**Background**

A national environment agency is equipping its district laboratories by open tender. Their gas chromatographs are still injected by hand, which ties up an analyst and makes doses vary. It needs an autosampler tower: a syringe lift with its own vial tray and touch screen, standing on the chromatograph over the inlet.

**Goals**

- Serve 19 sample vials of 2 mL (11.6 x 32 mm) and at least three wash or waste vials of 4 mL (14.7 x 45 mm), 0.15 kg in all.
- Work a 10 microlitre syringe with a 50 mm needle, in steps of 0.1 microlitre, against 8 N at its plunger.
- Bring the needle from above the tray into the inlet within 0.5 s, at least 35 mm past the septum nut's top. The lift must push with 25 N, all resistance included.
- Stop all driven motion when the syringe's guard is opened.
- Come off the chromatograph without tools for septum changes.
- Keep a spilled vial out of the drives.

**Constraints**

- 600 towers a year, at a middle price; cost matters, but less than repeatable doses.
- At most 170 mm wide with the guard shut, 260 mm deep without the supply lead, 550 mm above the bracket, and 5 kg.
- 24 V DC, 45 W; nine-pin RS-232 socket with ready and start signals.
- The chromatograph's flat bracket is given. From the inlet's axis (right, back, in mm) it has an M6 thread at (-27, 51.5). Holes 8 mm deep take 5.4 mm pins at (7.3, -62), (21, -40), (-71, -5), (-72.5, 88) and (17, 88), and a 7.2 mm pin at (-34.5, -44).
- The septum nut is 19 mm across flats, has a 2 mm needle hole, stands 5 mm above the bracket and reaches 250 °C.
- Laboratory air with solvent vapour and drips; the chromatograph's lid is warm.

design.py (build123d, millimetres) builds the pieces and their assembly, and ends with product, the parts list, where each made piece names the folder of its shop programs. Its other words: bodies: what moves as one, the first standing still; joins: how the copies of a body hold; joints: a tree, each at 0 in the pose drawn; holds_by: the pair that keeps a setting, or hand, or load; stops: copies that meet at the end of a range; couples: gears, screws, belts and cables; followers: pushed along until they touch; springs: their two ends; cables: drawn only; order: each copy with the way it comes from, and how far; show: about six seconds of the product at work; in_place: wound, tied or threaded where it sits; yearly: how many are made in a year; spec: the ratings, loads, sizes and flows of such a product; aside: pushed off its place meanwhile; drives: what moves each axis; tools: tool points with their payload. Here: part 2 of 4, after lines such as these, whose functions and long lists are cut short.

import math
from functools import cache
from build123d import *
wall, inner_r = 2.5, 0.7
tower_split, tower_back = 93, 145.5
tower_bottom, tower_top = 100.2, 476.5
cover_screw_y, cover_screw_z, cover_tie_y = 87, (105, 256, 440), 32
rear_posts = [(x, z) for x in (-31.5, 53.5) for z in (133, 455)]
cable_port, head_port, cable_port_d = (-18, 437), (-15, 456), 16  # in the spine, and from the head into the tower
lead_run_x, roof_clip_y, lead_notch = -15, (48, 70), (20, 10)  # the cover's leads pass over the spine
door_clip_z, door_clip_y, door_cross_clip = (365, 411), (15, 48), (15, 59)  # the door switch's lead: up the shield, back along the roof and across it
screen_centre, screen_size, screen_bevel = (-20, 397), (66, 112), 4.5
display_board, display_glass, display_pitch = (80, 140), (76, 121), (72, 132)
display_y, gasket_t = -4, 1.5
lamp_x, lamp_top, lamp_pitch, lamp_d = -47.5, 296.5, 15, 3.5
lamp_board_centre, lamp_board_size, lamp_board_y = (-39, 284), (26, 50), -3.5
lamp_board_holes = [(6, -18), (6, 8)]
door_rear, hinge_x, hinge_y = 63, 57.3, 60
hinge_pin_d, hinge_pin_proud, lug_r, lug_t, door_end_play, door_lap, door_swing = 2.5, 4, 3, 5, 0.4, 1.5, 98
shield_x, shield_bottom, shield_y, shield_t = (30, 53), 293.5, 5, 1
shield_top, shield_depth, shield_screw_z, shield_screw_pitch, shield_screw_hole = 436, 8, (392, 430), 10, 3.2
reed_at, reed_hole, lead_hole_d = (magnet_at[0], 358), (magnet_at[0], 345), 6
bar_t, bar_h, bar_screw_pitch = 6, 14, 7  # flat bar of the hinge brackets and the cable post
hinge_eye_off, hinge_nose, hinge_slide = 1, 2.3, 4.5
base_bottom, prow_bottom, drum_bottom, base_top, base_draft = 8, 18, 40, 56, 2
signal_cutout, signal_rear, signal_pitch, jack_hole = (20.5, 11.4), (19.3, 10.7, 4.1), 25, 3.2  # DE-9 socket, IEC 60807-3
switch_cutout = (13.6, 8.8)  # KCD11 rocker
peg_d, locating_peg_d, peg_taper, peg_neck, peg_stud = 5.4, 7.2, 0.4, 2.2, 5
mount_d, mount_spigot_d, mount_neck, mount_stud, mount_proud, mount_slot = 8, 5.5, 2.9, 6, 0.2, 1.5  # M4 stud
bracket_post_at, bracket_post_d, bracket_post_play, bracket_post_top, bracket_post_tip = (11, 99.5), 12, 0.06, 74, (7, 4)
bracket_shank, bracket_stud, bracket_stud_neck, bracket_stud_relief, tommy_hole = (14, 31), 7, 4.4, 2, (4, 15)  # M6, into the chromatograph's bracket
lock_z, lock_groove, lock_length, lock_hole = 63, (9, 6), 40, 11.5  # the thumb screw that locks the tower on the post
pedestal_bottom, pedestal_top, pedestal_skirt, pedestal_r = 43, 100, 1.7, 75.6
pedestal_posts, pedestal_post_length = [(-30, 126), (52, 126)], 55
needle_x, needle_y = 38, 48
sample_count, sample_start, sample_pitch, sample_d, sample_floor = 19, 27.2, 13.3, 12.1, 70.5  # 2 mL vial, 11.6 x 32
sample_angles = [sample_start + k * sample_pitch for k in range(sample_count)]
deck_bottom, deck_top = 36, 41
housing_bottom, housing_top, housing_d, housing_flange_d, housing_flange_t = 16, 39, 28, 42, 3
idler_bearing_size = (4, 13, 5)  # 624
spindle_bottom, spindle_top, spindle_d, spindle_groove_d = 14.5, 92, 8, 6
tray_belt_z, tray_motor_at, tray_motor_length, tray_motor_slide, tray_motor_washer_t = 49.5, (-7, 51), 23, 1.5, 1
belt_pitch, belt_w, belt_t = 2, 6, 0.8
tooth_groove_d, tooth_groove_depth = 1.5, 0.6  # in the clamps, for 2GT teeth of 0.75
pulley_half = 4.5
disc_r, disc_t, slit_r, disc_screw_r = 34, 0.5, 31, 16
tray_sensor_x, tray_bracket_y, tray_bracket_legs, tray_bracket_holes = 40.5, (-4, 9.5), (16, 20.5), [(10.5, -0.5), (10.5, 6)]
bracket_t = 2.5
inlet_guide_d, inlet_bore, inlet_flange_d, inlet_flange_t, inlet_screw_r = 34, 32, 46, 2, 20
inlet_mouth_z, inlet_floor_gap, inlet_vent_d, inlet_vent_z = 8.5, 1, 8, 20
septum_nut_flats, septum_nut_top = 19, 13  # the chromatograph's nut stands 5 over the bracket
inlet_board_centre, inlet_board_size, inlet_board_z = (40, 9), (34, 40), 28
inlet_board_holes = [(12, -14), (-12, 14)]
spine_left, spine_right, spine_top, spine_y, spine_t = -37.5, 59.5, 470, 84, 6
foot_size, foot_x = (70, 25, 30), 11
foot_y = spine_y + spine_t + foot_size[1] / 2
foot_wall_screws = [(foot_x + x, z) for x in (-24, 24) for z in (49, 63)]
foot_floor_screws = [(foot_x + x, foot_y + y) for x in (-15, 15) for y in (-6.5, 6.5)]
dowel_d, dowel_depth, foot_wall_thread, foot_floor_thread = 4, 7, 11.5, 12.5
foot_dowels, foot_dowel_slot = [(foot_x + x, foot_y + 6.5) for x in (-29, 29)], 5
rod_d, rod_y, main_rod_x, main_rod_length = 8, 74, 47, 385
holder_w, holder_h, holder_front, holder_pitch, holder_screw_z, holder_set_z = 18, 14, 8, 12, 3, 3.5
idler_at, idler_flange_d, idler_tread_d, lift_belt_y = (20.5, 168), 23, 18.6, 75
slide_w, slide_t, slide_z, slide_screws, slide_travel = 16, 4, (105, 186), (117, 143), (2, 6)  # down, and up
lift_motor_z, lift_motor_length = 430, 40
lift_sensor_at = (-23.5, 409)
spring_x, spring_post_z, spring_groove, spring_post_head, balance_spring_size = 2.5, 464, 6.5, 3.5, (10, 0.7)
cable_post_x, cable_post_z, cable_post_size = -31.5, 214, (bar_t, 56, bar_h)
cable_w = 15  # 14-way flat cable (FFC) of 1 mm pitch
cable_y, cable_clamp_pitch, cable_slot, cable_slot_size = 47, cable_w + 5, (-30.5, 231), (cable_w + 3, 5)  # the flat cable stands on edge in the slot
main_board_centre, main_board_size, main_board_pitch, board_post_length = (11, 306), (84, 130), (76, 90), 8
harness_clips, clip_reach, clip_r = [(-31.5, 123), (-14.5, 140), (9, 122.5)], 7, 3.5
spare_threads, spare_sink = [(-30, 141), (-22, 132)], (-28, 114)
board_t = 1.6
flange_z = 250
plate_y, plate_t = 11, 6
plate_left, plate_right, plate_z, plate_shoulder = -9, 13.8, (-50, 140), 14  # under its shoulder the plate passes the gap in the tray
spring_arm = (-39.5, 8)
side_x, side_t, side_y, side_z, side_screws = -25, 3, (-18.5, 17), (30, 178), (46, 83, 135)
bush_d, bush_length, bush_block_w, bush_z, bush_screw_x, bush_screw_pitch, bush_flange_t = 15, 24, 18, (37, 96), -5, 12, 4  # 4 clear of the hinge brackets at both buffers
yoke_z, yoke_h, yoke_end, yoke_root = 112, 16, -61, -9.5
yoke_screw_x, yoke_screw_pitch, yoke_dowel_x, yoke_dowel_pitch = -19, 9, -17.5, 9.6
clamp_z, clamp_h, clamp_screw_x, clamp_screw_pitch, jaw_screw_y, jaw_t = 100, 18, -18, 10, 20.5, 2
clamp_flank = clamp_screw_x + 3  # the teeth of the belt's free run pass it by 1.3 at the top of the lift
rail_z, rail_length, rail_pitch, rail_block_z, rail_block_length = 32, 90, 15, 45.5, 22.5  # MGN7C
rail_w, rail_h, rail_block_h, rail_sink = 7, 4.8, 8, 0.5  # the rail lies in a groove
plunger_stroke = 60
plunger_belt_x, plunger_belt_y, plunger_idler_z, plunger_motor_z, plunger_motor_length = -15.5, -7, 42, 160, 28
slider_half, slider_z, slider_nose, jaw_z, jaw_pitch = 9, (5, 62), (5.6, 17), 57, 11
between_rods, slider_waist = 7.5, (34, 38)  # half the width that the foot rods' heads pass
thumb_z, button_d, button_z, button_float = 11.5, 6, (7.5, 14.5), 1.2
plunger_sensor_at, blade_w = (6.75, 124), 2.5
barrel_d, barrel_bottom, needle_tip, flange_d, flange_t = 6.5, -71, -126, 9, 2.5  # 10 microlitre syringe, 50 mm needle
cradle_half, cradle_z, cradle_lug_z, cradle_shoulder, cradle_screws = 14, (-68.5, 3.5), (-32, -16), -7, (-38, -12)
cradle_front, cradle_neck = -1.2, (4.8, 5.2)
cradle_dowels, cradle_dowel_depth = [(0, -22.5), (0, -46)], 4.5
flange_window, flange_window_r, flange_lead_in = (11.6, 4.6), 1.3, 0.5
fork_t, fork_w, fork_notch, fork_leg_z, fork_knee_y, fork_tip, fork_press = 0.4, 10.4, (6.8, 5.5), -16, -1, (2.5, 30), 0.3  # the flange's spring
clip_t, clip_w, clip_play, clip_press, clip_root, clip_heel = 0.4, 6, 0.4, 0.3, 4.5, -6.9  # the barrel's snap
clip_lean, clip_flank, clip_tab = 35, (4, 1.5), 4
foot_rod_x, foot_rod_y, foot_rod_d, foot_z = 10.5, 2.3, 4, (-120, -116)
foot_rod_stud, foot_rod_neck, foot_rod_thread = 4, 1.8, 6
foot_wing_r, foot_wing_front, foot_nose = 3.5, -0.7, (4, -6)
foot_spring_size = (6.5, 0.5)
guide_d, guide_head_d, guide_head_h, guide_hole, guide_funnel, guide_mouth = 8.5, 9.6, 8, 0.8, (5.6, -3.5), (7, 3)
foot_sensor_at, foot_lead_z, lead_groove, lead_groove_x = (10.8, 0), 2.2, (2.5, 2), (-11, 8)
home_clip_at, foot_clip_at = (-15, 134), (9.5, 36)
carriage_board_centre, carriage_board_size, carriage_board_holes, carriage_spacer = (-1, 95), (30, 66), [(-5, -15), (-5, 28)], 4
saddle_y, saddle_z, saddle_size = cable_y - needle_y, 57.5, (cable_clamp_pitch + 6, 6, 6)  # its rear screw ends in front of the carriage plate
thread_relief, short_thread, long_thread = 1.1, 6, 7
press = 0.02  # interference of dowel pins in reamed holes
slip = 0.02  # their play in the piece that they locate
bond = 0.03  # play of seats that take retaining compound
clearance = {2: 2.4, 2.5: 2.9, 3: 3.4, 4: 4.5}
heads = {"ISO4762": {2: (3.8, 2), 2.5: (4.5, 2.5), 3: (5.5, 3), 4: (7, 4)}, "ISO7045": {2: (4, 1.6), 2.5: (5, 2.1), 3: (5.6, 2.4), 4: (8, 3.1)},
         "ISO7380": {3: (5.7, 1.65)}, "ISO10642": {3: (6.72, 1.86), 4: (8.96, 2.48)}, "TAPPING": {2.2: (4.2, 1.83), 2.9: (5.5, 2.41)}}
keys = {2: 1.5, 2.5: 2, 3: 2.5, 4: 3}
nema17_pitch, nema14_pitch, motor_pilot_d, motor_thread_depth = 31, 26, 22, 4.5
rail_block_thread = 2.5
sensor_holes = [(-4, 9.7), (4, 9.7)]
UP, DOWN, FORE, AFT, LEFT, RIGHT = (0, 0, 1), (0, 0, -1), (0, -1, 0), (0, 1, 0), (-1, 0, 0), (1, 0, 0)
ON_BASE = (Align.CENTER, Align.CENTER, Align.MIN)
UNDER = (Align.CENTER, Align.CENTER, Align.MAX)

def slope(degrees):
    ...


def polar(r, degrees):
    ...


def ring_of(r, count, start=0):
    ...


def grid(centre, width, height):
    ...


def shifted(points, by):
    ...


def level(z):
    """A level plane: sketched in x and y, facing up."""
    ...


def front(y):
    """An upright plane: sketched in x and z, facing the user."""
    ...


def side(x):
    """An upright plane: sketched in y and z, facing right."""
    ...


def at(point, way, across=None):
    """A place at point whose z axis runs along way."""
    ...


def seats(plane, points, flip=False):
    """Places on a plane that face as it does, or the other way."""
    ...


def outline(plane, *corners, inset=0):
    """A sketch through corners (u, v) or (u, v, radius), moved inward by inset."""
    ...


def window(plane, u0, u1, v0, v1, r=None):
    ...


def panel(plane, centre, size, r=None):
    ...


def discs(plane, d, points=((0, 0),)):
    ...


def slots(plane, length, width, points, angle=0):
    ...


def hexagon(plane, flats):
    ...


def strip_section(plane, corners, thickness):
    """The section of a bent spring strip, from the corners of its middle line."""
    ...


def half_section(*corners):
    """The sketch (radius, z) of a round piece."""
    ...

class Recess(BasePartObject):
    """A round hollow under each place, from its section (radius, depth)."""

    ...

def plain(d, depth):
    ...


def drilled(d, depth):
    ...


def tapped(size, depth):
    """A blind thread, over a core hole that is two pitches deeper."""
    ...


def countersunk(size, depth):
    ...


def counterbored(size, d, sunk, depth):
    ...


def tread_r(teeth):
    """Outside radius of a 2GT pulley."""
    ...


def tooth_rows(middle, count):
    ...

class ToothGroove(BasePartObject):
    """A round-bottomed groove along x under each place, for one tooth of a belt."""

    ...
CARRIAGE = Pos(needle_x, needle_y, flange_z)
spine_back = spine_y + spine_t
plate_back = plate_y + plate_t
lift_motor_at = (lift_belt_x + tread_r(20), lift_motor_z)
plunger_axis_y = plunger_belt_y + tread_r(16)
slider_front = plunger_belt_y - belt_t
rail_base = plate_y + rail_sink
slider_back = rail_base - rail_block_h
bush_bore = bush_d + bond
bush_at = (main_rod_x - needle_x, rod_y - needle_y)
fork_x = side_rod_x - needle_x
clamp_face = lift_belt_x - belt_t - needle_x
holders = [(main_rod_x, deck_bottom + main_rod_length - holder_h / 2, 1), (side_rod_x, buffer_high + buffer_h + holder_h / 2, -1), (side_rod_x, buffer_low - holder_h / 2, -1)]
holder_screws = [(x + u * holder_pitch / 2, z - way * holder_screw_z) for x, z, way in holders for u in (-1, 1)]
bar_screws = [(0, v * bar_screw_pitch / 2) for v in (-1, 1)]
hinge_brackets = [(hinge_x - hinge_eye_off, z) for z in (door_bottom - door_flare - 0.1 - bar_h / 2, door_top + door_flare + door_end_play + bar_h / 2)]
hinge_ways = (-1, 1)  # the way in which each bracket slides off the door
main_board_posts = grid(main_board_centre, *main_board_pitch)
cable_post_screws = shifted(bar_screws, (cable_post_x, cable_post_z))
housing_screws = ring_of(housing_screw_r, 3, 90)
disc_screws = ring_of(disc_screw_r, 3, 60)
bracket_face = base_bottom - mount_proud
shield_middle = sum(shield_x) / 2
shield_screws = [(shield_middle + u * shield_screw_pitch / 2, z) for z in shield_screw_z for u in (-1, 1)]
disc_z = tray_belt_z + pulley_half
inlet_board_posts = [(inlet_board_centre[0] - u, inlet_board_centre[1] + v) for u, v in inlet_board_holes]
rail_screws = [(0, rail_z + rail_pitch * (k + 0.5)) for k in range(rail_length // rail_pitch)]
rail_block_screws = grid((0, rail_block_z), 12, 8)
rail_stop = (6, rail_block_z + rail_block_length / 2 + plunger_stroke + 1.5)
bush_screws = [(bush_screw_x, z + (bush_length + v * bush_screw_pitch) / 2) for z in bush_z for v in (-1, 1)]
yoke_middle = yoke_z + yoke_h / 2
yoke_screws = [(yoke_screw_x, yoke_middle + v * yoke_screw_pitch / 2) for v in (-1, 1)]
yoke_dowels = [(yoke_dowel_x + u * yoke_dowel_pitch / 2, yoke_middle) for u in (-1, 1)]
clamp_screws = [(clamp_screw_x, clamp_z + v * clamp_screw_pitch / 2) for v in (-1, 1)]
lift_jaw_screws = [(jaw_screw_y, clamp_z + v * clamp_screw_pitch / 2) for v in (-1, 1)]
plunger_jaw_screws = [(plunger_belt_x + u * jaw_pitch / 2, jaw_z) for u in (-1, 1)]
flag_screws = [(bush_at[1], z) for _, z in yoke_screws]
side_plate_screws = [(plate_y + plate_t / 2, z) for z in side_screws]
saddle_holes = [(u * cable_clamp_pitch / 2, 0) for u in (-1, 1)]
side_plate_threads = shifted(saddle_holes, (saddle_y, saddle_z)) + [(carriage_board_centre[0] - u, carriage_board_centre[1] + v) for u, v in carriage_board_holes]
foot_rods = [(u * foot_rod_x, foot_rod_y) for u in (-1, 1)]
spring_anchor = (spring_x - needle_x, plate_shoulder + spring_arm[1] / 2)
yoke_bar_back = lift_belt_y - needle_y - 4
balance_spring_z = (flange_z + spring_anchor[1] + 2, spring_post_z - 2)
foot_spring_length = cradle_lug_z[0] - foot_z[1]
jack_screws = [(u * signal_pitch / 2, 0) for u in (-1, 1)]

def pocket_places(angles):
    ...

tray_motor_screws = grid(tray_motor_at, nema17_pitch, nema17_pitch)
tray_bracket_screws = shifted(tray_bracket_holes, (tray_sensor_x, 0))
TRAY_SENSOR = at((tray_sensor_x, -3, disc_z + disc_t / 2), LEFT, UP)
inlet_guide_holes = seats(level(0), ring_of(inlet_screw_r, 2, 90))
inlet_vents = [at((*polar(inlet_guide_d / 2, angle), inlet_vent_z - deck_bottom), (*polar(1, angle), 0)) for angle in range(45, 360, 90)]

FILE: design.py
def make_inlet_guide():
    """An open chimney of bright aluminium round the hot inlet: it draws air from the base and passes its heat to the base plate, on which its origin lies.
    The needle foot goes down inside it, onto the septum nut."""
    r, bore, flange, low, high = inlet_guide_d / 2 - 0.05, inlet_bore / 2, inlet_flange_d / 2, inlet_mouth_z - deck_bottom, deck_top - deck_bottom
    with BuildPart() as guide:
        revolve(half_section((bore, low), (r - 0.3, low), (r, low + 0.3), (r, -inlet_flange_t), (flange, -inlet_flange_t), (flange, 0), (r, 0), (r, high - 0.3), (r - 0.3, high), (bore, high)), Axis.Z)
        with Locations(*inlet_guide_holes):
            Recess(*plain(clearance[2.5], inlet_flange_t))
        with Locations(*inlet_vents):
            Recess(*plain(inlet_vent_d, 3))
    return guide.part


mount_foot = bracket_face - deck_bottom


def make_mount_post():
    """Its spigot locates the base housing and bears on the base plate; its foot stands on the chromatograph's bracket."""
    r, spigot, neck = mount_d / 2, mount_spigot_d / 2, mount_neck / 2
    with BuildPart() as post:
        revolve(half_section((0, mount_foot), (r - 0.4, mount_foot), (r, mount_foot + 0.4), (r, -wall), (spigot, -wall), (spigot, -0.3), (spigot - 0.3, 0), (neck, 0), (neck, thread_relief),
                             (2, thread_relief), (2, mount_stud - 0.5), (1.5, mount_stud), (0, mount_stud)), Axis.Z)
        extrude(panel(level(mount_foot), (0, 0), (mount_d + 2, mount_slot)), mount_slot, mode=Mode.SUBTRACT)
    return post.part


bracket_post_groove = [lock_z - bracket_face + v * lock_groove[1] / 2 for v in (-1, 1)]
tommy_place = at((bracket_shank[0] / 2, 0, tommy_hole[1]), RIGHT)


def make_bracket_post():
    """It stays screwed in the chromatograph's bracket, on which its origin lies. The tower is lowered over it, and locked by a thumb screw that bears in the groove."""
    r, root, neck, top, (low, high) = (bracket_post_d - bracket_post_play) / 2, lock_groove[0] / 2, bracket_stud_neck / 2, bracket_post_top - bracket_face, bracket_post_groove
    shank, step = bracket_shank[0] / 2, bracket_shank[1]
    with BuildPart() as post:
        revolve(half_section((0, -bracket_stud), (2.3, -bracket_stud), (3, 0.7 - bracket_stud), (3, -bracket_stud_relief), (neck, -bracket_stud_relief), (neck, 0), (shank, 0), (shank, step - 1), (r, step),
                             (r, low), (root, low), (root, high), (r, high), (r, top - bracket_post_tip[1]), (bracket_post_tip[0] / 2, top), (0, top)), Axis.Z)
        with Locations(tommy_place):
            Recess(*plain(tommy_hole[0], 2 * shank))
    return post.part


def make_peg(d=peg_d):
    """It drops into a hole of the bracket on the chromatograph."""
    with BuildPart() as peg:
        revolve(half_section((0, -base_bottom), (d / 2 - 2 * peg_taper, -base_bottom), (d / 2 - peg_taper, peg_taper - base_bottom), (d / 2, 0),
                             (peg_neck / 2, 0), (peg_neck / 2, thread_relief), (1.5, thread_relief), (1.5, peg_stud - 0.4), (1.1, peg_stud), (0, peg_stud)), Axis.Z)
    return peg.part


def make_locating_peg():
    return make_peg(locating_peg_d)


# ======== Spine and lift
lift_motor_screws = grid(lift_motor_at, nema17_pitch, nema17_pitch)
slide_screw_points = [(idler_at[0], z) for z in slide_screws]
lift_sensor_screws = shifted(sensor_holes, lift_sensor_at)
spine_threads = main_board_posts + rear_posts + harness_clips + spare_threads + [(spring_x, spring_post_z)]
spine_screw_holes = holder_screws + cable_post_screws
idler_relief, idler_relief_depth = (18, 5), 2  # room for the tip of the idler's screw
lift_motor_hole, lift_motor_sink = motor_pilot_d + 0.1, (6.5, 2)
spine_edge_places = [at((x, cover_screw_y, z), way) for x, way in ((spine_left, LEFT), (spine_right, RIGHT)) for z in cover_screw_z]


def spine_slots():
    """The flat cable's slot, then those in which the hinge brackets slide."""
    hinge_slots = [(x, z + way * hinge_slide / 2) for (x, z), way in zip(hinge_brackets, hinge_ways)]
    return slots(front(spine_y), *cable_slot_size, [cable_slot], 90), slots(front(spine_y), bar_screw_pitch + hinge_slide + clearance[3], clearance[3], hinge_slots, 90)


def make_spine():
    face, floor = front(spine_y), spine_top - lead_notch[1]
    left, right = (lead_run_x + u * lead_notch[0] / 2 for u in (-1, 1))
    with BuildPart() as spine:
        extrude(outline(face, (spine_left, deck_top, 1), (spine_right, deck_top, 1), (spine_right, spine_top, 1), (right, spine_top, 2), (right, floor, 6.5), (left, floor, 6.5), (left, spine_top, 2),
                        (spine_left, spine_top, 1)), -spine_t)
        for d, points in ((3, spine_threads), (4, slide_screw_points), (2.5, lift_sensor_screws), (clearance[3], spine_screw_holes),
                          (lift_motor_hole, [lift_motor_at]), (cable_port_d, [cable_port])):
            extrude(discs(face, d, points), -spine_t, mode=Mode.SUBTRACT)
        for sketch in spine_slots():
            extrude(sketch, -spine_t, mode=Mode.SUBTRACT)
        extrude(slots(face, *idler_relief, [idler_at], 90), -idler_relief_depth, mode=Mode.SUBTRACT)
        with Locations(*seats(face, foot_wall_screws)):
            Recess(*countersunk(4, spine_t))
        with Locations(*seats(face, [spare_sink])):
            Recess(*countersunk(3, spine_t))
        with Locations(*seats(face, lift_motor_screws)):
            Recess(*counterbored(3, *lift_motor_sink, spine_t))
        with Locations(*spine_edge_places):
            Recess(*tapped(3, short_thread))
    return spine.part


SPINE_FOOT = Pos(foot_x, foot_y, deck_top)
foot_wall_places = seats(front(-foot_size[1] / 2), shifted(foot_wall_screws, (-foot_x, -deck_top)))
foot_floor_places, foot_dowel_places = (seats(level(0), shifted(points, (-foot_x, -foot_y)), flip=True) for points in (foot_floor_screws, foot_dowels))
foot_socket_place = at((bracket_post_at[0] - foot_x, bracket_post_at[1] - foot_y, 0), DOWN)
foot_lock_place = at((bracket_post_at[0] - foot_x, foot_size[1] / 2, lock_z - deck_top), AFT)
foot_lock_depth = foot_y + foot_size[1] / 2 - bracket_post_at[1]


def make_spine_foot():
    """It joins spine and base plate, and is the socket for the bracket's post."""
    with BuildPart() as foot:
        Box(*foot_size, align=ON_BASE)
        with Locations(*foot_wall_places):
            Recess(*tapped(4, foot_wall_thread))
        with Locations(*foot_floor_places):
            Recess(*tapped(4, foot_floor_thread))
        with Locations(*foot_dowel_places):
            Recess(*drilled(dowel_d - press, dowel_depth))
        with Locations(foot_socket_place):
            Recess((bracket_post_d / 2 + 1, 0), (bracket_post_d / 2, 1), (bracket_post_d / 2, foot_size[2]))
        with Locations(foot_lock_place):
            Recess(*plain(5, foot_lock_depth))
    return foot.part


holder_back_places = seats(front(spine_y - rod_y), [(u * holder_pitch / 2, -holder_screw_z) for u in (-1, 1)], flip=True)
holder_set_place = at((holder_w / 2, 0, holder_set_z), RIGHT)


def make_rod_holder():
    back = spine_y - rod_y
    with BuildPart() as holder:
        extrude(outline(level(-holder_h / 2), (-holder_w / 2, -holder_front, 3), (holder_w / 2, -holder_front, 3), (holder_w / 2, back), (-holder_w / 2, back)), holder_h)
        with Locations((0, 0, holder_h / 2)):
            Recess((rod_d / 2 + 0.4, 0), (rod_d / 2, 0.4), (rod_d / 2, holder_h - 0.4), (rod_d / 2 + 0.4, holder_h))
        with Locations(*holder_back_places):
            Recess(*tapped(3, long_thread))
        with Locations(holder_set_place):
            Recess(*plain(3, holder_w / 2))
    return holder.part


def make_idler_slide():
    """Its origin is on the idler's axis; the slots let it up to take the belt, and down to tension it."""
    down, up = slide_travel
    with BuildPart() as slide:
        extrude(window(level(0), -slide_w / 2, slide_w / 2, slide_z[0] - idler_at[1], slide_z[1] - idler_at[1], 2), slide_t)
        extrude(slots(level(0), clearance[4] + down + up, clearance[4], [(0, z + (down - up) / 2 - idler_at[1]) for z in slide_screws], 90), slide_t, mode=Mode.SUBTRACT)
        Hole(2)
    return slide.part


def make_lift_idler():
    flange, tread, bore, seat = idler_flange_d / 2, idler_tread_d / 2, (idler_bearing_size[1] + bond) / 2, -idler_bearing_size[2] / 2
    with BuildPart() as idler:
        revolve(half_section((bore - 1.2, -pulley_half), (flange, -pulley_half), (flange, 1 - pulley_half), (tread, 1 - pulley_half), (tread, pulley_half - 1), (flange, pulley_half - 1),
                             (flange, pulley_half), (bore + 0.4, pulley_half), (bore, pulley_half - 0.4), (bore, seat), (bore - 1.2, seat)), Axis.Z)
    return idler.part


hinge_eye_d, hinge_bracket_reach = hinge_pin_d + bond, spine_y - hinge_y + hinge_nose
hinge_eye_place = Pos(hinge_eye_off, hinge_y - spine_y, bar_h / 2)
bar_end_places = seats(front(0), bar_screws, flip=True)


def make_hinge_bracket():
    """Its pin is bonded in flush with one face. It is screwed from behind the spine, in a slot; with both slid back, the door goes in or comes out."""
    with BuildPart() as bracket:
        Box(bar_t, hinge_bracket_reach, bar_h, align=(Align.CENTER, Align.MAX, Align.CENTER))
        with Locations(*bar_end_places):
            Recess(*tapped(3, long_thread))
        with Locations(hinge_eye_place):
            Recess(*plain(hinge_eye_d, bar_h))
    return bracket.part


cable_clamp_screws = [(cable_y + u * cable_clamp_pitch / 2, cable_post_z) for u in (-1, 1)]
cable_post_tie_place = at((-bar_t / 2, cover_tie_y - spine_y, 0), LEFT)
cable_post_side_places = seats(side(cable_post_size[0] / 2), shifted(cable_clamp_screws, (-spine_y, -cable_post_z)))


def make_cable_post():
    """It holds the flat loop's fixed end, and braces the front cover's left wall."""
    with BuildPart() as post:
        Box(*cable_post_size, align=(Align.CENTER, Align.MAX, Align.CENTER))
        with Locations(*bar_end_places):
            Recess(*tapped(3, long_thread))
        with Locations(cable_post_tie_place):
            Recess(*plain(3, bar_t))
        with Locations(*cable_post_side_places):
            Recess(*plain(2.5, cable_post_size[0]))
    return post.part


def make_bay_shield():
    """A channel that hangs behind the door's top, on two pairs of screws. It is the keeper of the door's magnet, and the switch's lead runs up inside it."""
    (left, right), t = shield_x, shield_t
    with BuildPart() as shield:
        extrude(outline(front(shield_top), (left, 0, 2 * t), (right, 0, 2 * t), (right, -shield_depth), (right - t, -shield_depth), (right - t, -t, t), (left + t, -t, t),
                        (left + t, -shield_depth), (left, -shield_depth)), shield_top - shield_bottom)
        extrude(discs(level(0), shield_screw_hole, shield_screws), -t, mode=Mode.SUBTRACT)
        extrude(discs(level(0), lead_hole_d, [reed_hole]), -t, mode=Mode.SUBTRACT)
    return shield.part


def make_foot_spring():
    return spring_tube(*foot_spring_size, foot_spring_length)


def make_balance_spring():
    return spring_tube(*balance_spring_size, balance_spring_z[1] - balance_spring_z[0])


def spring_tube(outer, wire, length):
    return sleeve(outer - 2 * wire, outer, length)


# ======== Carriage
plunger_sensor_screws = shifted(sensor_holes, plunger_sensor_at)
cradle_screw_points = [(0, z) for z in cradle_screws]
plunger_motor_at = (plunger_axis_y, plunger_motor_z)
plunger_motor_screws = grid(plunger_motor_at, nema14_pitch, nema14_pitch)
plate_holes = {"rail": (2, rail_screws + [foot_sensor_at]), "sensor": (2.5, plunger_sensor_screws), "blocks": (3, bush_screws + yoke_screws + cradle_screw_points + [spring_anchor]),
               "dowels": (3 - press, [rail_stop] + cradle_dowels + yoke_dowels), "clamp": (clearance[3], clamp_screws)}
clip_z = cradle_screws[0]


def plate_pockets():
    """Sketch and depth of the rail's groove, the seats of the flange's spring and the syringe's clip, and the groove for the vial sensor's lead."""
    face, wide = front(plate_y), rail_w + 0.04
    return [(slots(face, rail_length + wide, wide, [(0, rail_z + rail_length / 2)], 90), rail_sink),
            (window(face, -fork_w / 2 - 0.1, fork_w / 2 + 0.1, fork_leg_z - 3, 0.5, 3.3), fork_t),
            (window(face, plate_left - 4, plate_right + 4, clip_z - (clip_w + clip_play) / 2, clip_z + (clip_w + clip_play) / 2, 3.1), clip_t),
            (slots(face, lead_groove_x[1] - lead_groove_x[0] + lead_groove[0], lead_groove[0], [(sum(lead_groove_x) / 2, foot_lead_z)]), lead_groove[1])]


def make_carriage_plate():
    (low, high), arm_end, arm_top = plate_z, spring_arm[0], plate_shoulder + spring_arm[1]
    with BuildPart() as plate:
        extrude(outline(front(plate_y), (plate_left, low, 2), (plate_right, low, 2), (plate_right, high, 2), (side_x, high, 1), (side_x, arm_top, 3.2), (arm_end, arm_top, 2),
                        (arm_end, plate_shoulder, 2), (plate_left, plate_shoulder, 4)), -plate_t)
        for sketch, depth in plate_pockets():
            extrude(sketch, -depth, mode=Mode.SUBTRACT)
        for d, points in plate_holes.values():
            extrude(discs(front(plate_y), d, points), -plate_t, mode=Mode.SUBTRACT)
        with Locations(*seats(side(side_x), side_plate_screws, flip=True)):
            Recess(*tapped(3, short_thread))
    return plate.part


def make_side_plate():
    with BuildPart() as plate:
        extrude(window(level(0), *side_y, *side_z, 2), side_t)
        for d, points in ((motor_pilot_d + 0.2, [plunger_motor_at]), (clearance[3], plunger_motor_screws + side_plate_screws), (2.5, side_plate_threads)):
            extrude(discs(level(0), d, points), side_t, mode=Mode.SUBTRACT)
        extrude(slots(level(0), clearance[3] + 3, clearance[3], [(plunger_axis_y, plunger_idler_z)], 90), side_t, mode=Mode.SUBTRACT)
    return plate.part


def make_cable_saddle():
    """The flat loop's moving end is clamped on it, level with its socket."""
    with BuildPart() as saddle:
        Box(*saddle_size, align=ON_BASE)
        with Locations(*saddle_holes):
            Hole(clearance[2.5] / 2)
    return saddle.part


bush_block_screws = [(bush_screw_x - bush_at[0], (bush_length + v * bush_screw_pitch) / 2) for v in (-1, 1)]


def make_bush_block():
    half = bush_block_w / 2
    with BuildPart() as block:
        extrude(outline(level(0), (-2 * half, -half), (half, -half), (half, half), (-half, half), (-half, bush_flange_t - half), (-2 * half, bush_flange_t - half)), bush_length)
        with Locations((0, 0, bush_length)):
            Recess((bush_bore / 2 + 0.4, 0), (bush_bore / 2, 0.4), (bush_bore / 2, bush_length))
        with Locations(*seats(front(bush_flange_t - half), bush_block_screws, flip=True)):
            Recess(*countersunk(3, bush_flange_t))
    return block.part


def yoke_slot():
    return slots(level(yoke_z), rod_d + 2, rod_d + 0.1, [(fork_x, bush_at[1])])


def make_yoke():
    """Its slot runs on the side rod and keeps the carriage from turning; two dowels take the blows of the buffers."""
    y = bush_at[1]
    with BuildPart() as yoke:
        extrude(outline(level(yoke_z), (yoke_root, plate_back), (yoke_root, yoke_bar_back), (fork_x + 8, yoke_bar_back, 3.2), (fork_x + 8, y + 8, 3), (yoke_end, y + 8, 1),
                        (yoke_end, plate_back, 1)), yoke_h)
        extrude(yoke_slot(), yoke_h, mode=Mode.SUBTRACT)
        extrude(discs(front(yoke_bar_back), clearance[3], yoke_screws), yoke_bar_back - plate_back, mode=Mode.SUBTRACT)
        extrude(discs(front(yoke_bar_back), 3 + slip, yoke_dowels), yoke_bar_back - plate_back, mode=Mode.SUBTRACT)
        extrude(discs(side(yoke_end), 2.5, flag_screws), fork_x - yoke_end, mode=Mode.SUBTRACT)
    return yoke.part


belt_room, belt_grip = belt_w + 0.6, belt_t - 0.15  # the jaws squeeze the belts' teeth into the grooves
lift_teeth, plunger_teeth = tooth_rows(clamp_z, 8), tooth_rows(jaw_z, 4)
clamp_rebate_y, clamp_back, jaw_thread = lift_belt_y - needle_y - belt_room / 2, lift_belt_y - needle_y + 4, 5.4


def make_belt_clamp():
    with BuildPart() as clamp:
        extrude(outline(level(clamp_z), (clamp_face, plate_back), (clamp_flank, plate_back), (clamp_flank, clamp_back), (clamp_face + belt_grip, clamp_back),
                        (clamp_face + belt_grip, clamp_rebate_y), (clamp_face, clamp_rebate_y)), clamp_h / 2, both=True)
        with Locations(*[at((clamp_face, lift_belt_y - needle_y + 1, z), LEFT) for z in lift_teeth]):
            ToothGroove(belt_w + 2, belt_grip + tooth_groove_depth)
        with Locations(*seats(front(plate_back), clamp_screws)):
            Recess(*tapped(3, long_thread))
        with Locations(*seats(side(clamp_face), lift_jaw_screws, flip=True)):
            Recess(*tapped(2.5, jaw_thread))
    return clamp.part


def flat_piece(u, v, thickness, d, holes):
    with BuildPart() as piece:
        extrude(window(level(0), *u, *v, 1), thickness)
        with Locations(*holes):
            Hole(d / 2)
    return piece.part


def make_lift_jaw():
    return flat_piece((-3, clamp_back - jaw_screw_y), (-clamp_h / 2, clamp_h / 2), jaw_t, clearance[2.5], [(0, v * clamp_screw_pitch / 2) for v in (-1, 1)])


def make_plunger_jaw():
    return flat_piece((-jaw_pitch / 2 - 3, jaw_pitch / 2 + 3), (-4, 4), jaw_t, clearance[2.5], [(u * jaw_pitch / 2, 0) for u in (-1, 1)])


def make_home_flag():
    return flat_piece((-3.5, 3.5), (-yoke_h / 2, lift_sensor_at[1] - 5 - flange_z - yoke_middle), 1, clearance[2.5], [(0, v * yoke_screw_pitch / 2) for v in (-1, 1)])


slider_arm_root, slider_arm_end, slider_arm_back = 0.5 - slider_half, plunger_belt_x - jaw_pitch / 2 - 2.2, -1  # the belt slips out past the arm's end
slider_arm_foot, slider_sink_d, slider_sink = jaw_z - 11, 4.2, 5.3


def button_socket():
    """The button finds its own place along the slot before the thumb screw clamps it."""
    return slots(level(slider_z[0]), button_d + 0.1 + button_float, button_d + 0.1, [(0, 0)])

def make_plunger_slider():
    """It holds the plunger's button and the belt; the foot rods rise beside its waist, and the blade on top is its home flag."""
    low, high = slider_z
    blade_top, blade_left, blade_right = plunger_sensor_at[1] + 6 - plunger_stroke, plunger_sensor_at[0] - blade_w / 2, plunger_sensor_at[0] + blade_w / 2
    flank = [(between_rods, low, 1.5), (between_rods, slider_waist[0], 4), (slider_half, slider_waist[1], 4)]
    with BuildPart() as slider:
        extrude(outline(front(slider_front), *flank, (slider_half, high - 6, 4), (blade_right, high, 4), (blade_right, blade_top), (blade_left, blade_top), (blade_left, high, 2.2),
                        (slider_arm_end, high, 1.5), (slider_arm_end, 2 * jaw_z - high, 1.5), (-slider_half, 2 * jaw_z - high, 2.2), *[(-c[0], *c[1:]) for c in reversed(flank)]), slider_front - slider_nose[0])
        extrude(window(front(slider_back), -30, 30, slider_nose[1], blade_top + 10), -5, mode=Mode.SUBTRACT)
        extrude(window(front(slider_arm_back), -30, slider_arm_root, slider_arm_foot, blade_top + 10, 6), -5, mode=Mode.SUBTRACT)
        extrude(panel(front(slider_front), (plunger_belt_x, jaw_z), (belt_room, 14)), -belt_grip, mode=Mode.SUBTRACT)
        with Locations(*seats(front(slider_front), [(plunger_belt_x, z) for z in plunger_teeth])):
            ToothGroove(belt_w, belt_grip + tooth_groove_depth)
        with Locations(*seats(front(slider_front), rail_block_screws)):
            Recess(*counterbored(2, slider_sink_d, slider_sink, slider_back - slider_front))
        extrude(discs(front(slider_front), 2.5, plunger_jaw_screws), slider_front - slider_back, mode=Mode.SUBTRACT)
        extrude(discs(front(slider_front), 3, [(0, thumb_z)]), slider_front, mode=Mode.SUBTRACT)
        extrude(button_socket(), button_z[1] - low, mode=Mode.SUBTRACT)
    return slider.part


cradle_sink_d, cradle_sink_y, barrel_groove = 6, 7, barrel_d + 0.1
foot_rod_holes = (foot_rod_d + 0.03, foot_rod_d + 0.1)  # the reamed one keeps the foot on the needle line, the other only keeps it from turning


def flange_opening(y=cradle_front, grow=0):
    """The window through the cradle, whose roof is the flange's seat."""
    return panel(front(y), (0, -flange_window[1] / 2), [s + 2 * grow for s in flange_window], flange_window_r + grow)


def cradle_dowel_slot():
    """The lower dowel's hole is long, as acetal grows more than the plate."""
    return slots(front(plate_y), 4, 3 + slip, cradle_dowels[1:], 90)


def clip_notch():
    """The snap reaches the barrel through this gap in the groove's left wall."""
    return window(front(cradle_front), -cradle_half, 0, clip_z - clip_w / 2 - clip_play, clip_z + clip_w / 2 + clip_play, 2.1)


def make_syringe_cradle():
    """The foot rods slide in its lugs, and the foot stops on its lower end."""
    (low, high), (under, over) = cradle_z, cradle_lug_z
    right = [(cradle_neck[0], low, 0.5), (cradle_neck[0], under, 2.1), (cradle_half, under), (cradle_half, over), (cradle_neck[1], over, 2.1), (between_rods, cradle_shoulder), (between_rods, high, 1)]
    face = front(cradle_front)
    with BuildPart() as cradle:
        extrude(outline(face, *right, *[(-c[0], *c[1:]) for c in reversed(right)]), cradle_front - plate_y)
        # groove for the barrel, and window for its flange and the flange's spring
        extrude(window(face, -barrel_groove / 2, barrel_groove / 2, low, high), cradle_front - barrel_d / 2, mode=Mode.SUBTRACT)
        extrude(clip_notch(), cradle_front - barrel_d / 2, mode=Mode.SUBTRACT)
        extrude(flange_opening(), cradle_front - plate_y, mode=Mode.SUBTRACT)
        extrude(flange_opening(grow=flange_lead_in), -flange_lead_in, taper=45, mode=Mode.SUBTRACT)
        with Locations(*seats(face, cradle_screw_points)):
            Recess(*counterbored(3, cradle_sink_d, cradle_sink_y - cradle_front, plate_y - cradle_front))
        with Locations(*seats(face, cradle_dowels[:1])):
            Recess(*plain(3 + slip, plate_y - cradle_front))
        extrude(cradle_dowel_slot(), cradle_dowel_depth, mode=Mode.SUBTRACT)
        for d, rod in zip(foot_rod_holes, foot_rods):
            extrude(discs(level(under), d, [rod]), over - under, mode=Mode.SUBTRACT)
    return cradle.part


# Middle line of the flange's spring, from the foot of its leg; the origin is on the screw, in the seat's floor
fork_root = fork_press - flange_t - fork_t / 2 - cradle_screws[1]
fork_knee = (fork_root, plate_y + fork_t - fork_knee_y)
fork_line = [(fork_leg_z - cradle_screws[1], fork_t / 2), (fork_root, fork_t / 2), fork_knee, *shifted([polar(fork_tip[0], 90 + fork_tip[1])], fork_knee)]


def make_flange_spring():
    """A fork that presses the syringe's flange up on its seat with 9 N; its tips lead the flange in."""
    with BuildPart() as spring:
        extrude(strip_section(Plane.XZ, fork_line, fork_t), fork_w / 2, both=True)
        extrude(panel(Plane.YZ, (0, plate_y + fork_t - fork_notch[1] + 10), (fork_notch[0], 20), 2), 15, mode=Mode.SUBTRACT)
        extrude(discs(level(0), clearance[3]), fork_t, mode=Mode.SUBTRACT)
    return spring.part


# Middle line of the clip, from its root to the tab; the origin is on the screw, in the seat's floor
clip_touch = shifted([polar(barrel_d / 2 + clip_t / 2 - clip_press, 180 - clip_lean)], (0, plate_y + clip_t))[0]
clip_knee, clip_nose = shifted([polar(-clip_flank[0], 90 - clip_lean), polar(clip_flank[1], 90 - clip_lean)], clip_touch)
clip_line = [(clip_root, clip_t / 2), (clip_heel, clip_t / 2), clip_knee, clip_nose, *shifted([polar(clip_tab, 90 + clip_lean)], clip_nose)]


def make_syringe_clip():
    """A leaf that is clamped under the cradle. The barrel snaps in past its tab, and its flank presses the barrel into the groove's corner with 4 N."""
    with BuildPart() as clip:
        extrude(strip_section(Plane.XZ, clip_line, clip_t), clip_w / 2, both=True)
        extrude(discs(level(0), clearance[3]), clip_t, mode=Mode.SUBTRACT)
    return clip.part


def make_needle_foot():
    """Its origin is on the needle line, in its underside; its wings pass the wash vials."""
    high, tip, back, r = foot_z[1] - foot_z[0], foot_rod_x + foot_wing_r, foot_rod_y + foot_wing_r, foot_wing_r - 0.1
    right = [(*foot_nose, 5), (tip, foot_wing_front, r - 0.6), (tip, back, r)]
    with BuildPart() as foot:
        extrude(outline(level(0), *right, *[(-c[0], *c[1:]) for c in reversed(right)]), high)
        Hole(guide_d / 2)
        extrude(discs(level(0), 2.5, foot_rods), high, mode=Mode.SUBTRACT)
    return foot.part


def make_needle_guide():
    """Its shank is pressed into the foot, and takes the barrel's end in its mouth. Its nose is narrower than a vial's cap, and so long that the foot stays over the vials on both sides."""
    r, high, funnel, mouth = guide_d / 2 + press, foot_z[1] - foot_z[0], guide_funnel[0] / 2, guide_mouth[0] / 2
    with BuildPart() as guide:
        revolve(half_section((guide_hole / 2, -guide_head_h), (guide_head_d / 2 - 0.5, -guide_head_h), (guide_head_d / 2, 0.5 - guide_head_h), (guide_head_d / 2, 0), (r, 0),
                             (r, high - 0.4), (r - 0.2, high), (mouth, high), (mouth, high - guide_mouth[1]), (funnel, high - guide_mouth[1]), (funnel, guide_funnel[1]),
                             (guide_hole / 2, guide_funnel[1] - 0.6 * (funnel - guide_hole / 2))), Axis.Z)
    return guide.part


foot_rod_length = cradle_lug_z[1] - foot_z[1]


def make_foot_rod():
    """Its origin is on the shoulder that bears on the foot; the screw in its top hangs on the cradle's lug."""
    r, neck = foot_rod_d / 2, foot_rod_neck / 2
    with BuildPart() as rod:
        revolve(half_section((0, -foot_rod_stud), (neck, -foot_rod_stud), (1.25, 0.35 - foot_rod_stud), (1.25, -thread_relief), (neck, -thread_relief), (neck, 0), (r, 0),
                             (r, foot_rod_length - 0.3), (r - 0.3, foot_rod_length), (0, foot_rod_length)), Axis.Z)
        with Locations((0, 0, foot_rod_length)):
            Recess(*tapped(2.5, foot_rod_thread))
    return rod.part


# ======== Head fittings and boards
def make_lamp_lens():
    """Its origin is on the shoulder that bears inside the head."""
    r = lamp_d / 2 - 0.05
    with BuildPart() as lens:
        revolve(half_section((0, -3.5), (2.5, -3.5), (2.5, 0), (r, 0), (r, wall - 0.2), (r - 0.5, wall + 0.3), (0, wall + 0.3)), Axis.Z)
    return lens.part


def make_screen_gasket():
    with BuildPart() as gasket:
        with BuildSketch():
            Rectangle(*display_glass)
            Rectangle(screen_size[0] + 1, screen_size[1] + 1, mode=Mode.SUBTRACT)
        extrude(amount=gasket_t)
    return gasket.part


def bare_board(size, d, holes):
    with BuildPart() as board:
        extrude(panel(level(0), (0, 0), size, 2), board_t)
        with Locations(*holes):
            Hole(d / 2)
    return board.part


def make_main_board():
    return bare_board(main_board_size, 3.2, grid((0, 0), *main_board_pitch))


def make_connector_board():
    return bare_board(inlet_board_size, 3.2, inlet_board_holes)


def make_carriage_board():
    return bare_board(carriage_board_size, 2.7, carriage_board_holes)


def make_lamp_board():
    return bare_board(lamp_board_size, 2.7, lamp_board_holes)


# ======== Bought parts
@cache
def screw(name):
    """A screw by its standard's name; the origin is on the face that bears, the shank points down."""
    standard, size = name.split()
    d, length = map(float, size.lstrip("M").split("x"))
    r, lead = d / 2, 0.12 * d
    tip = [(0, -length), (0.3, -length), (r, 0.8 * d - length)] if standard == "TAPPING" else [(0, -length), (r - lead, -length), (r, lead - length)]
    head, high = heads[standard][d] if standard in heads else (d, 0)
    head /= 2
    crown = {"ISO4762": [(r, 0), (head, 0), (head, 0.9 * high), (head - 0.1 * high, high), (0, high)], "ISO10642": [(r, -high), (head, 0), (0, 0)], "ISO4026": [(r, 0), (0, 0)],
             "ISO7380": [(r, 0), (head, 0), (head, 0.25), (0.8 * head, 0.65 * high), (0.4 * head, high), (0, high)]}
    top = 0 if standard == "ISO10642" else high
    with BuildPart() as part:
        revolve(half_section(*tip, *crown.get(standard, [(r, 0), (head, 0), (head, 0.45 * high), (0.85 * head, 0.8 * high), (0.55 * head, high), (0, high)])), Axis.Z)
        if standard in crown:
            extrude(hexagon(level(top), {"ISO4762": keys[d], "ISO4026": d / 2}.get(standard, 0.65 * d)), -0.4 * d, mode=Mode.SUBTRACT)
        else:
            for size in ((d, 0.22 * d), (0.22 * d, d)):
                extrude(panel(level(top), (0, 0), size), -0.45 * d, mode=Mode.SUBTRACT)
    return part.part


@cache
def sleeve(bore, d, length, z=0):
    with BuildPart() as part:
        extrude(discs(level(z), d), length)
        if bore:
            Hole(bore / 2)
    return part.part


@cache
def pin(d, length, edge=None):
    with BuildPart() as part:
        Cylinder(d / 2, length, align=ON_BASE)
        chamfer(part.edges().filter_by(GeomType.CIRCLE), edge or d / 10)
    return part.part


@cache
def nut(d, flats, high):
    with BuildPart() as part:
        extrude(hexagon(level(0), flats), high)
        Hole(d / 2)
    return part.part


@cache
def e_clip(groove, d, thickness):
    with BuildPart() as part:
        add(sleeve(groove, d, thickness))
        extrude(window(level(0), 0, d, -0.42 * groove, 0.42 * groove), thickness, mode=Mode.SUBTRACT)
    return part.part


@cache
def bearing_ring(size, inner):
    bore, d, width = size
    land = bore / 2 + 0.16 * (d - bore)
    with BuildPart() as part:
        if inner:
            add(sleeve(bore, 2 * land, width))
        else:
            rim = d / 2 - 0.13 * (d - bore)
            revolve(half_section((land + 0.05, 0.3), (rim, 0.3), (rim, 0), (d / 2, 0), (d / 2, width), (rim, width), (rim, width - 0.3), (land + 0.05, width - 0.3)), Axis.Z)
    return part.part


@cache
def standoff(length, stud=5):
    """M3, male below the origin and female at the top."""
    with BuildPart() as part:
        extrude(hexagon(level(0), 5.5), length)
        Cylinder(1.5, stud, align=UNDER)
        with Locations((0, 0, length)):
            Recess(*plain(3, min(length - 1.5, 9)))
    return part.part


def stepper_stator(size, length, pitch):
    """The shaft points up from the mounting face; the socket is on the -y side."""
    with BuildPart() as part:
        with BuildSketch(level(0)):
            Rectangle(size, size)
            chamfer(vertices(), size / 10)
        extrude(amount=-length)
        Cylinder(motor_pilot_d / 2, 2, align=ON_BASE)
        extrude(panel(front(-size / 2), (0, 5 - length), (12, 6)), 5)
        extrude(discs(level(-5), size * 0.6), 10 - length, mode=Mode.SUBTRACT)
        Hole(2.525)
        with Locations(*grid((0, 0), pitch, pitch)):
            Recess(*plain(3, motor_thread_depth))
    return part.part


def stepper_rotor(size, length, shaft, stub=0):
    with BuildPart() as part:
        extrude(discs(level(-length - stub), 5), length + stub + shaft)
        extrude(discs(level(-5.05), size * 0.6 - 0.4), 10.1 - length)
        extrude(window(side(2), -3, 3, 2.5, shaft), 1, mode=Mode.SUBTRACT)
    return part.part


def encoder(d, length, depth):
    """It sits on the back of a motor of that length."""
    with BuildPart() as part:
        extrude(discs(level(-length), d), -depth)
        extrude(panel(front(0), (0, -length - depth / 2), (12, depth - 2)), d / 2 + 3)
        with Locations((0, 0, -length)):
            Recess(*plain(5.1, depth - 2))
    return part.part


def pulley(teeth, bore, hub_d, hub_length, flange_d, taps=()):
    """The origin is in the belt's middle; the hub points down, with its set screw on +x."""
    r = tread_r(teeth)
    with BuildPart() as part:
        with BuildSketch():
            Circle(r)
            with PolarLocations(r - 0.2, teeth):
                Circle(0.55, mode=Mode.SUBTRACT)
        extrude(amount=pulley_half - 1, both=True)
        for z in (-pulley_half, pulley_half - 1):
            extrude(discs(level(z), flange_d), 1)
        if hub_length:
            extrude(discs(level(-pulley_half), hub_d), -hub_length)
            with Locations(at((hub_d / 2, 0, -pulley_half - hub_length / 2), RIGHT)):
                Recess(*plain(3, hub_d / 2))
        Hole(bore / 2)
        if taps:
            extrude(discs(level(-pulley_half), 2.5, taps), 7, mode=Mode.SUBTRACT)
    return part.part


def belt(first, second):
    """An endless belt round two wheels, each (u, v, radius)."""
    a, b = Vector(*first[:2]), Vector(*second[:2])
    run = (b - a).normalized()
    turn = math.degrees(math.acos((first[2] - second[2]) / (b - a).length))
    left, right = run.rotate(Axis.Z, turn), run.rotate(Axis.Z, -turn)
    with BuildPart() as part:
        for grow, mode in ((belt_t, Mode.ADD), (0, Mode.SUBTRACT)):
            p, q = first[2] + grow, second[2] + grow
            with BuildSketch():
                with BuildLine():
                    ThreePointArc(a + left * p, a - run * p, a + right * p)
                    Line(a + right * p, b + right * q)
                    ThreePointArc(b + right * q, b + run * q, b + left * q)
                    Line(b + left * q, a + left * p)
                make_face()
            extrude(amount=belt_w / 2, both=True, mode=mode)
    return part.part


@cache
def fork_sensor():
    """The mounting face is at z = 0, and the slot runs along y."""
    with BuildPart() as part:
        extrude(window(level(0), -6.7, 6.7, 0, 13), 2.5)
        extrude(window(level(0), -6.7, 6.7, 0, 6), 12)
        extrude(window(level(5.5), -3, 3, 0, 6), 7, mode=Mode.SUBTRACT)
        with Locations(*sensor_holes):
            Hole(1.35)
    return part.part


def foot_sensor():
    with BuildPart() as part:
        extrude(window(level(0), -3, 3, -11, 3), 2)
        extrude(window(level(0), -3, 3, -11, -3), 4)
        Hole(1.1)
    return part.part


def reed_switch():
    with BuildPart() as part:
        Box(4, 14, 3, align=ON_BASE)
    return part.part


def rail_section(grow=0):
    half = rail_w / 2 + grow
    right = [(half, -grow), (half, 2.8 + grow), (half - 0.6, 3.3), (half, 3.8 - grow), (half, rail_h + grow)]
    return [(x, rail_base - h) for x, h in right + [(-x, h) for x, h in reversed(right)]]


def plunger_rail():
    with BuildPart() as part:
        extrude(outline(level(rail_z), *rail_section()), rail_length)
        with Locations(*seats(front(rail_base - rail_h), rail_screws)):
            Recess(*counterbored(2, 4.2, 2.3, rail_h))
    return part.part


def rail_block():
    with BuildPart() as part:
        extrude(window(level(rail_block_z), -8.5, 8.5, slider_back, rail_base - 1.5), rail_block_length / 2, both=True)
        extrude(outline(level(rail_block_z), *rail_section(0.04)), rail_block_length / 2, both=True, mode=Mode.SUBTRACT)
        with Locations(*seats(front(slider_back), rail_block_screws)):
            Recess(*plain(2, rail_block_thread))
    return part.part


def syringe_barrel():
    with BuildPart() as part:
        revolve(half_section((0.25, 0), (flange_d / 2, 0), (flange_d / 2, -flange_t), (barrel_d / 2, -flange_t), (barrel_d / 2, barrel_bottom), (0, barrel_bottom),
                             (0, barrel_bottom + 5), (0.25, barrel_bottom + 5)), Axis.Z)
    return part.part


def syringe_needle():
    with BuildPart() as part:
        revolve(half_section((0, barrel_bottom), (2.5, barrel_bottom), (2.5, barrel_bottom - 4), (1.5, barrel_bottom - 5), (0.315, barrel_bottom - 5), (0.315, needle_tip + 1), (0.1, needle_tip), (0, needle_tip)), Axis.Z)
    return part.part


def syringe_plunger():
    with BuildPart() as part:
        revolve(half_section((0, barrel_bottom + 5), (0.23, barrel_bottom + 5), (0.23, button_z[0]), (button_d / 2, button_z[0]), (button_d / 2, button_z[1]), (0, button_z[1])), Axis.Z)
    return part.part


def thumb_screw(d, length, knob_d, high, knob_t):
    """DIN 464: its collar is twice the thread across."""
    r, knob, lead = d / 2, knob_d / 2, d / 10
    with BuildPart() as part:
        revolve(half_section((0, -length), (r - lead, -length), (r, lead - length), (r, 0), (d, 0), (d, high - knob_t), (knob, high - knob_t), (knob, high - 0.3), (knob - 0.3, high), (0, high)), Axis.Z)
        extrude(discs(level(high - knob_t), 0.7, ring_of(knob + 0.1, round(5 * knob))), knob_t, mode=Mode.SUBTRACT)
    return part.part


def spring_post(groove):
    top = groove + spring_post_head
    with BuildPart() as part:
        revolve(half_section((0, -6), (1.5, -6), (1.5, 0), (2, 0), (2, groove - 0.5), (1.3, groove - 0.5), (1.3, groove + 0.5), (2, groove + 0.5),
                             (2, top - 1), (3, top - 1), (3, top), (0, top)), Axis.Z)
    return part.part


@cache
def lead_clip():
    """It sticks on by its base; the leads run along y, and are laid in under the hook."""
    with BuildPart() as part:
        Box(10, 10, 1, align=ON_BASE)
        extrude(outline(front(0), (-5, 1), (-4, 1), (-4, 4), (3, 4), (3, 2), (4, 2), (4, 5), (-5, 5)), 3, both=True)
    return part.part


def cable_bush(hole, length):
    r = hole / 2
    with BuildPart() as part:
        revolve(half_section((r - 0.7, -length), (r + press, -length), (r + press, 0), (r + 1, 0), (r + 1, 0.8), (r - 0.7, 0.8)), Axis.Z)
    return part.part


@cache
def harness_clip():
    with BuildPart() as part:
        extrude(window(level(0), -4, clip_reach, -4, 4), 2)
        extrude(discs(front(0), 2 * clip_r - 0.2, [(clip_reach, clip_r)]), 4, both=True)
        extrude(discs(front(0), 4, [(clip_reach, clip_r)]), 4, both=True, mode=Mode.SUBTRACT)
        Hole(1.6)
    return part.part


def cable_clamp():
    with BuildPart() as part:
        Box(cable_clamp_pitch + 6, 8, 3, align=ON_BASE)
        Box(cable_w + 0.6, 8, 1.2, align=ON_BASE, mode=Mode.SUBTRACT)
        with Locations(*saddle_holes):
            Hole(clearance[2.5] / 2)
    return part.part


def display_module():
    with BuildPart() as part:
        extrude(panel(level(0), (0, 0), display_board, 2), -board_t)
        extrude(panel(level(-board_t), (0, 0), (30, 30)), -2)
        extrude(panel(level(-board_t), (0, 48), (14, 6)), -6)
        with Locations(*grid((0, 0), *display_pitch)):
            Hole(1.3)
    return part.part


def display_panel():
    with BuildPart() as part:
        Box(*display_glass, 4.5, align=ON_BASE)
    return part.part


def d_shape(z, grow):
    return outline(level(z), (-7.2 - grow, -3.3 - grow, 1.6 + grow), (7.2 + grow, -3.3 - grow, 1.6 + grow), (8.3 + grow, 3.3 + grow, 1.6 + grow), (-8.3 - grow, 3.3 + grow, 1.6 + grow))


def signal_body():
    return panel(level(0), (0, 0), [s - 1 for s in signal_rear[:2]], 2.5)


def signal_shell():
    """DE-9: flange 30.8 x 12.5, fixing centres 25, rear shell 19.3 x 10.7."""
    with BuildPart() as part:
        extrude(panel(level(0), (0, 0), signal_rear[:2], 3), -signal_rear[2])
        extrude(signal_body(), -signal_rear[2], mode=Mode.SUBTRACT)
        extrude(panel(level(0), (0, 0), (30.8, 12.5), 1), 1)
        extrude(d_shape(1, 0.6), 6)
        extrude(d_shape(0, 0), 7, mode=Mode.SUBTRACT)
        with Locations(*jack_screws):
            Hole(1.55)
    return part.part


def signal_insert():
    with BuildPart() as part:
        extrude(d_shape(0, 0), 7)
        extrude(signal_body(), -signal_rear[2])
        contacts = [(2.77 * (k - 2), 1.42) for k in range(5)] + [(2.77 * (k - 1.5), -1.42) for k in range(4)]
        extrude(discs(level(7), 1.2, contacts), -5, mode=Mode.SUBTRACT)
        extrude(discs(level(-signal_rear[2]), 1.3, contacts), -3.5)
    return part.part


@cache
def jack_screw():
    with BuildPart() as part:
        extrude(hexagon(level(0), 4.75), 5)
        Cylinder(1.5, 7, align=UNDER)
        with Locations((0, 0, 5)):
            Recess(*plain(2.3, 4))
    return part.part


def power_socket():
    with BuildPart() as part:
        extrude(panel(level(0), (0, 0), (12, 12), 0.8), 1.5)
        Cylinder(4, 9, align=UNDER)
        extrude(discs(level(-9), 6.5), -3)
        with Locations((0, 0, 1.5)):
            Recess(*plain(5.5, 9.5))
    return part.part


def power_plug():
    with BuildPart() as part:
        revolve(half_section((0, -8), (2.75, -8), (2.75, 1.5), (5, 1.5), (5, 19, 2), (3.4, 22), (2.4, 33), (0, 33)), Axis.Z)
        for z in (24, 27, 30):
            add(sleeve(4.2, 8, 1, z), mode=Mode.SUBTRACT)
    return part.part


def rocker_switch():
    long, high = (s - 0.2 for s in switch_cutout)
    with BuildPart() as part:
        extrude(panel(level(0), (0, 0), (15, 10.5), 0.6), 1.5)
        extrude(panel(level(0), (0, 0), (long, high), 0.8), -9)
        extrude(outline(front(0), (-5.3, 1.5), (5.3, 1.5), (5.3, 4.6), (0, 2.6), (-5.3, 2.2)), 3.5, both=True)
        for u in (-1, 1):
            extrude(outline(front(0), (u * long / 2, -wall - 0.05), (u * (long / 2 + 0.55), -wall - 0.05), (u * long / 2, -7)), 2, both=True)
            extrude(panel(level(-9), (u * 2.5, 0), (0.6, 3.6)), -5)
    return part.part


@cache
def vial():
    with BuildPart() as part:
        revolve(half_section((0, 0), (5.8, 0, 1), (5.8, 21, 2), (4.2, 24), (4.2, 32), (3.1, 32), (3.1, 23.6), (4.9, 20.5), (4.9, 1), (0, 1)), Axis.Z)
    return part.part


@cache
def vial_cap():
    with BuildPart() as part:
        revolve(half_section((4.2, 26.5), (5.7, 26.5), (5.7, 33, 0.6), (1, 33), (1, 32), (4.2, 32)), Axis.Z)
    return part.part


def septum_nut():
    """The needle goes through its cone and the septum under it, into the inlet's liner."""
    with BuildPart() as part:
        extrude(hexagon(level(0), septum_nut_flats), septum_nut_top)
        with Locations((0, 0, septum_nut_top)):
            Recess((2.5, 0), (1, 1.5), (1, 3), (6, 3), (6, septum_nut_top))
    return part.part


# ======== Where things sit
TRAY_MOTOR = at((*tray_motor_at, deck_bottom), UP, LEFT)
LIFT_MOTOR = at((lift_motor_at[0], spine_back, lift_motor_z), FORE)
PLUNGER_MOTOR = CARRIAGE * at((side_x - side_t, *plunger_motor_at), RIGHT)
TRAY_DRIVER = TRAY_MOTOR * Pos(0, 0, tray_belt_z - deck_bottom)
LIFT_DRIVER = LIFT_MOTOR * Pos(0, 0, spine_back - lift_belt_y)
PLUNGER_DRIVER = PLUNGER_MOTOR * Pos(0, 0, plunger_belt_x - side_x + side_t)
TRAY_PULLEY = at((0, 0, tray_belt_z), DOWN)
LIFT_IDLER = at((idler_at[0], lift_belt_y, idler_at[1]), FORE)
PLUNGER_IDLER = CARRIAGE * at((plunger_belt_x, plunger_axis_y, plunger_idler_z), RIGHT)
TRAY_BRACKET = Pos(tray_sensor_x, 0, deck_top)
LIFT_SENSOR = at((lift_sensor_at[0], spine_y, lift_sensor_at[1]), FORE)
PLUNGER_SENSOR = CARRIAGE * at((plunger_sensor_at[0], plate_y, plunger_sensor_at[1]), FORE)
FOOT_SENSOR = CARRIAGE * at((foot_sensor_at[0], plate_y, foot_sensor_at[1]), FORE)
MAIN_BOARD = at((main_board_centre[0], spine_back + board_post_length, main_board_centre[1]), AFT, LEFT)
CONNECTOR_BOARD = at((*inlet_board_centre, inlet_board_z), DOWN, LEFT)
CARRIAGE_BOARD = CARRIAGE * at((side_x - side_t - carriage_spacer, *carriage_board_centre), LEFT, FORE)
SADDLE = CARRIAGE * at((side_x - side_t, saddle_y, saddle_z), LEFT)
LAMP_BOARD = at((lamp_board_centre[0], lamp_board_y + board_t, lamp_board_centre[1]), FORE)
DISPLAY = at((screen_centre[0], display_y, screen_centre[1]), FORE)
FOOT = CARRIAGE * Pos(0, 0, foot_z[0])
HOLDERS = [at((x, rod_y, z), (0, 0, way), (way, 0, 0)) for x, z, way in holders]
BUSH_BLOCKS = [CARRIAGE * Pos(*bush_at, z) for z in bush_z]
VIALS = [Pos(x, y, sample_floor) for x, y in pocket_places(sample_angles[1:4])]
HINGE_PINS = [at((hinge_x, hinge_y, z + way * bar_h / 2), (0, 0, -way)) for (_, z), way in zip(hinge_brackets, hinge_ways)]
ROOF = Plane(origin=(lead_run_x, tower_split, tower_top - wall), x_dir=RIGHT, z_dir=(0, slope(1), -1))
ROOF_CLIPS = [Location(ROOF) * Pos(x - lead_run_x, tower_split - y) * Rot(0, 0, turn)
              for x, y, turn in [(lead_run_x, y, 0) for y in roof_clip_y] + [(shield_middle, y, 0) for y in door_clip_y] + [(*door_cross_clip, 90)]]
SHIELD_CLIPS = [at((shield_middle, shield_y + shield_t, z), AFT) for z in door_clip_z]
CARRIAGE_CLIPS = [CARRIAGE * at((home_clip_at[0], plate_back, home_clip_at[1]), AFT, UP), CARRIAGE * at((side_x - side_t, *foot_clip_at), LEFT)]
LEAD_CLIPS = ROOF_CLIPS + SHIELD_CLIPS + CARRIAGE_CLIPS
small_hub, tiny_hub, large_hub = 6.5, 5, 7
cable_post_face = cable_post_x + cable_post_size[0] / 2
slide_y = spine_y - slide_t
idler_bearing_y = lift_belt_y + idler_bearing_size[2] / 2
yoke_washer_t = 0.5


def on_carriage(places):
    return [CARRIAGE * place for place in places]


def set_screw_on(wheel, hub_length, out):
    return wheel * at((out, 0, -pulley_half - hub_length / 2), RIGHT)


def sensor_screws(sensor):
    return [sensor * Pos(u, v, 2.5) for u, v in sensor_holes]


# name: standard, body, places. Set screws, the mount posts and all screws and nuts on the carriage that go into metal get medium thread lock.
screws = {
    "Housing screw": ("ISO4762 M3x8", "frame", seats(level(deck_bottom - housing_flange_t), housing_screws, flip=True)),
    "Tray motor screw": ("ISO7380 M3x10", "frame", seats(level(deck_top + tray_motor_washer_t), tray_motor_screws)),
    "Tray driver set screw": ("ISO4026 M3x4", "tray rotor", [set_screw_on(TRAY_DRIVER, small_hub, 6)]),
    "Tray pulley set screw": ("ISO4026 M3x6", "tray", [set_screw_on(TRAY_PULLEY, large_hub, spindle_d / 2 + 5.5)]),
    "Disc screw": ("ISO7045 M2.5x6", "tray", seats(level(disc_z + disc_t), disc_screws)),
    "Tray sensor screw": ("ISO7045 M2.5x5", "frame", sensor_screws(TRAY_SENSOR)),
    "Sensor bracket screw": ("ISO7045 M3x6", "frame", seats(level(deck_top + bracket_t), tray_bracket_screws)),
    "Connector board screw": ("ISO7045 M3x6", "frame", seats(level(inlet_board_z - board_t), inlet_board_posts, flip=True)),
    "Pedestal screw": ("ISO7045 M3x10", "frame", seats(level(pedestal_top), pedestal_posts)),
    "Spine screw": ("ISO10642 M4x16", "frame", seats(front(spine_y), foot_wall_screws)),
    "Spine foot screw": ("ISO4762 M4x16", "frame", seats(level(deck_bottom), foot_floor_screws, flip=True)),
    "Holder screw": ("ISO4762 M3x12", "frame", seats(front(spine_back), holder_screws, flip=True)),
    "Rod set screw": ("ISO4026 M3x5", "frame", [place * at((rod_d / 2 + 4.99, 0, holder_set_z), RIGHT) for place in HOLDERS]),
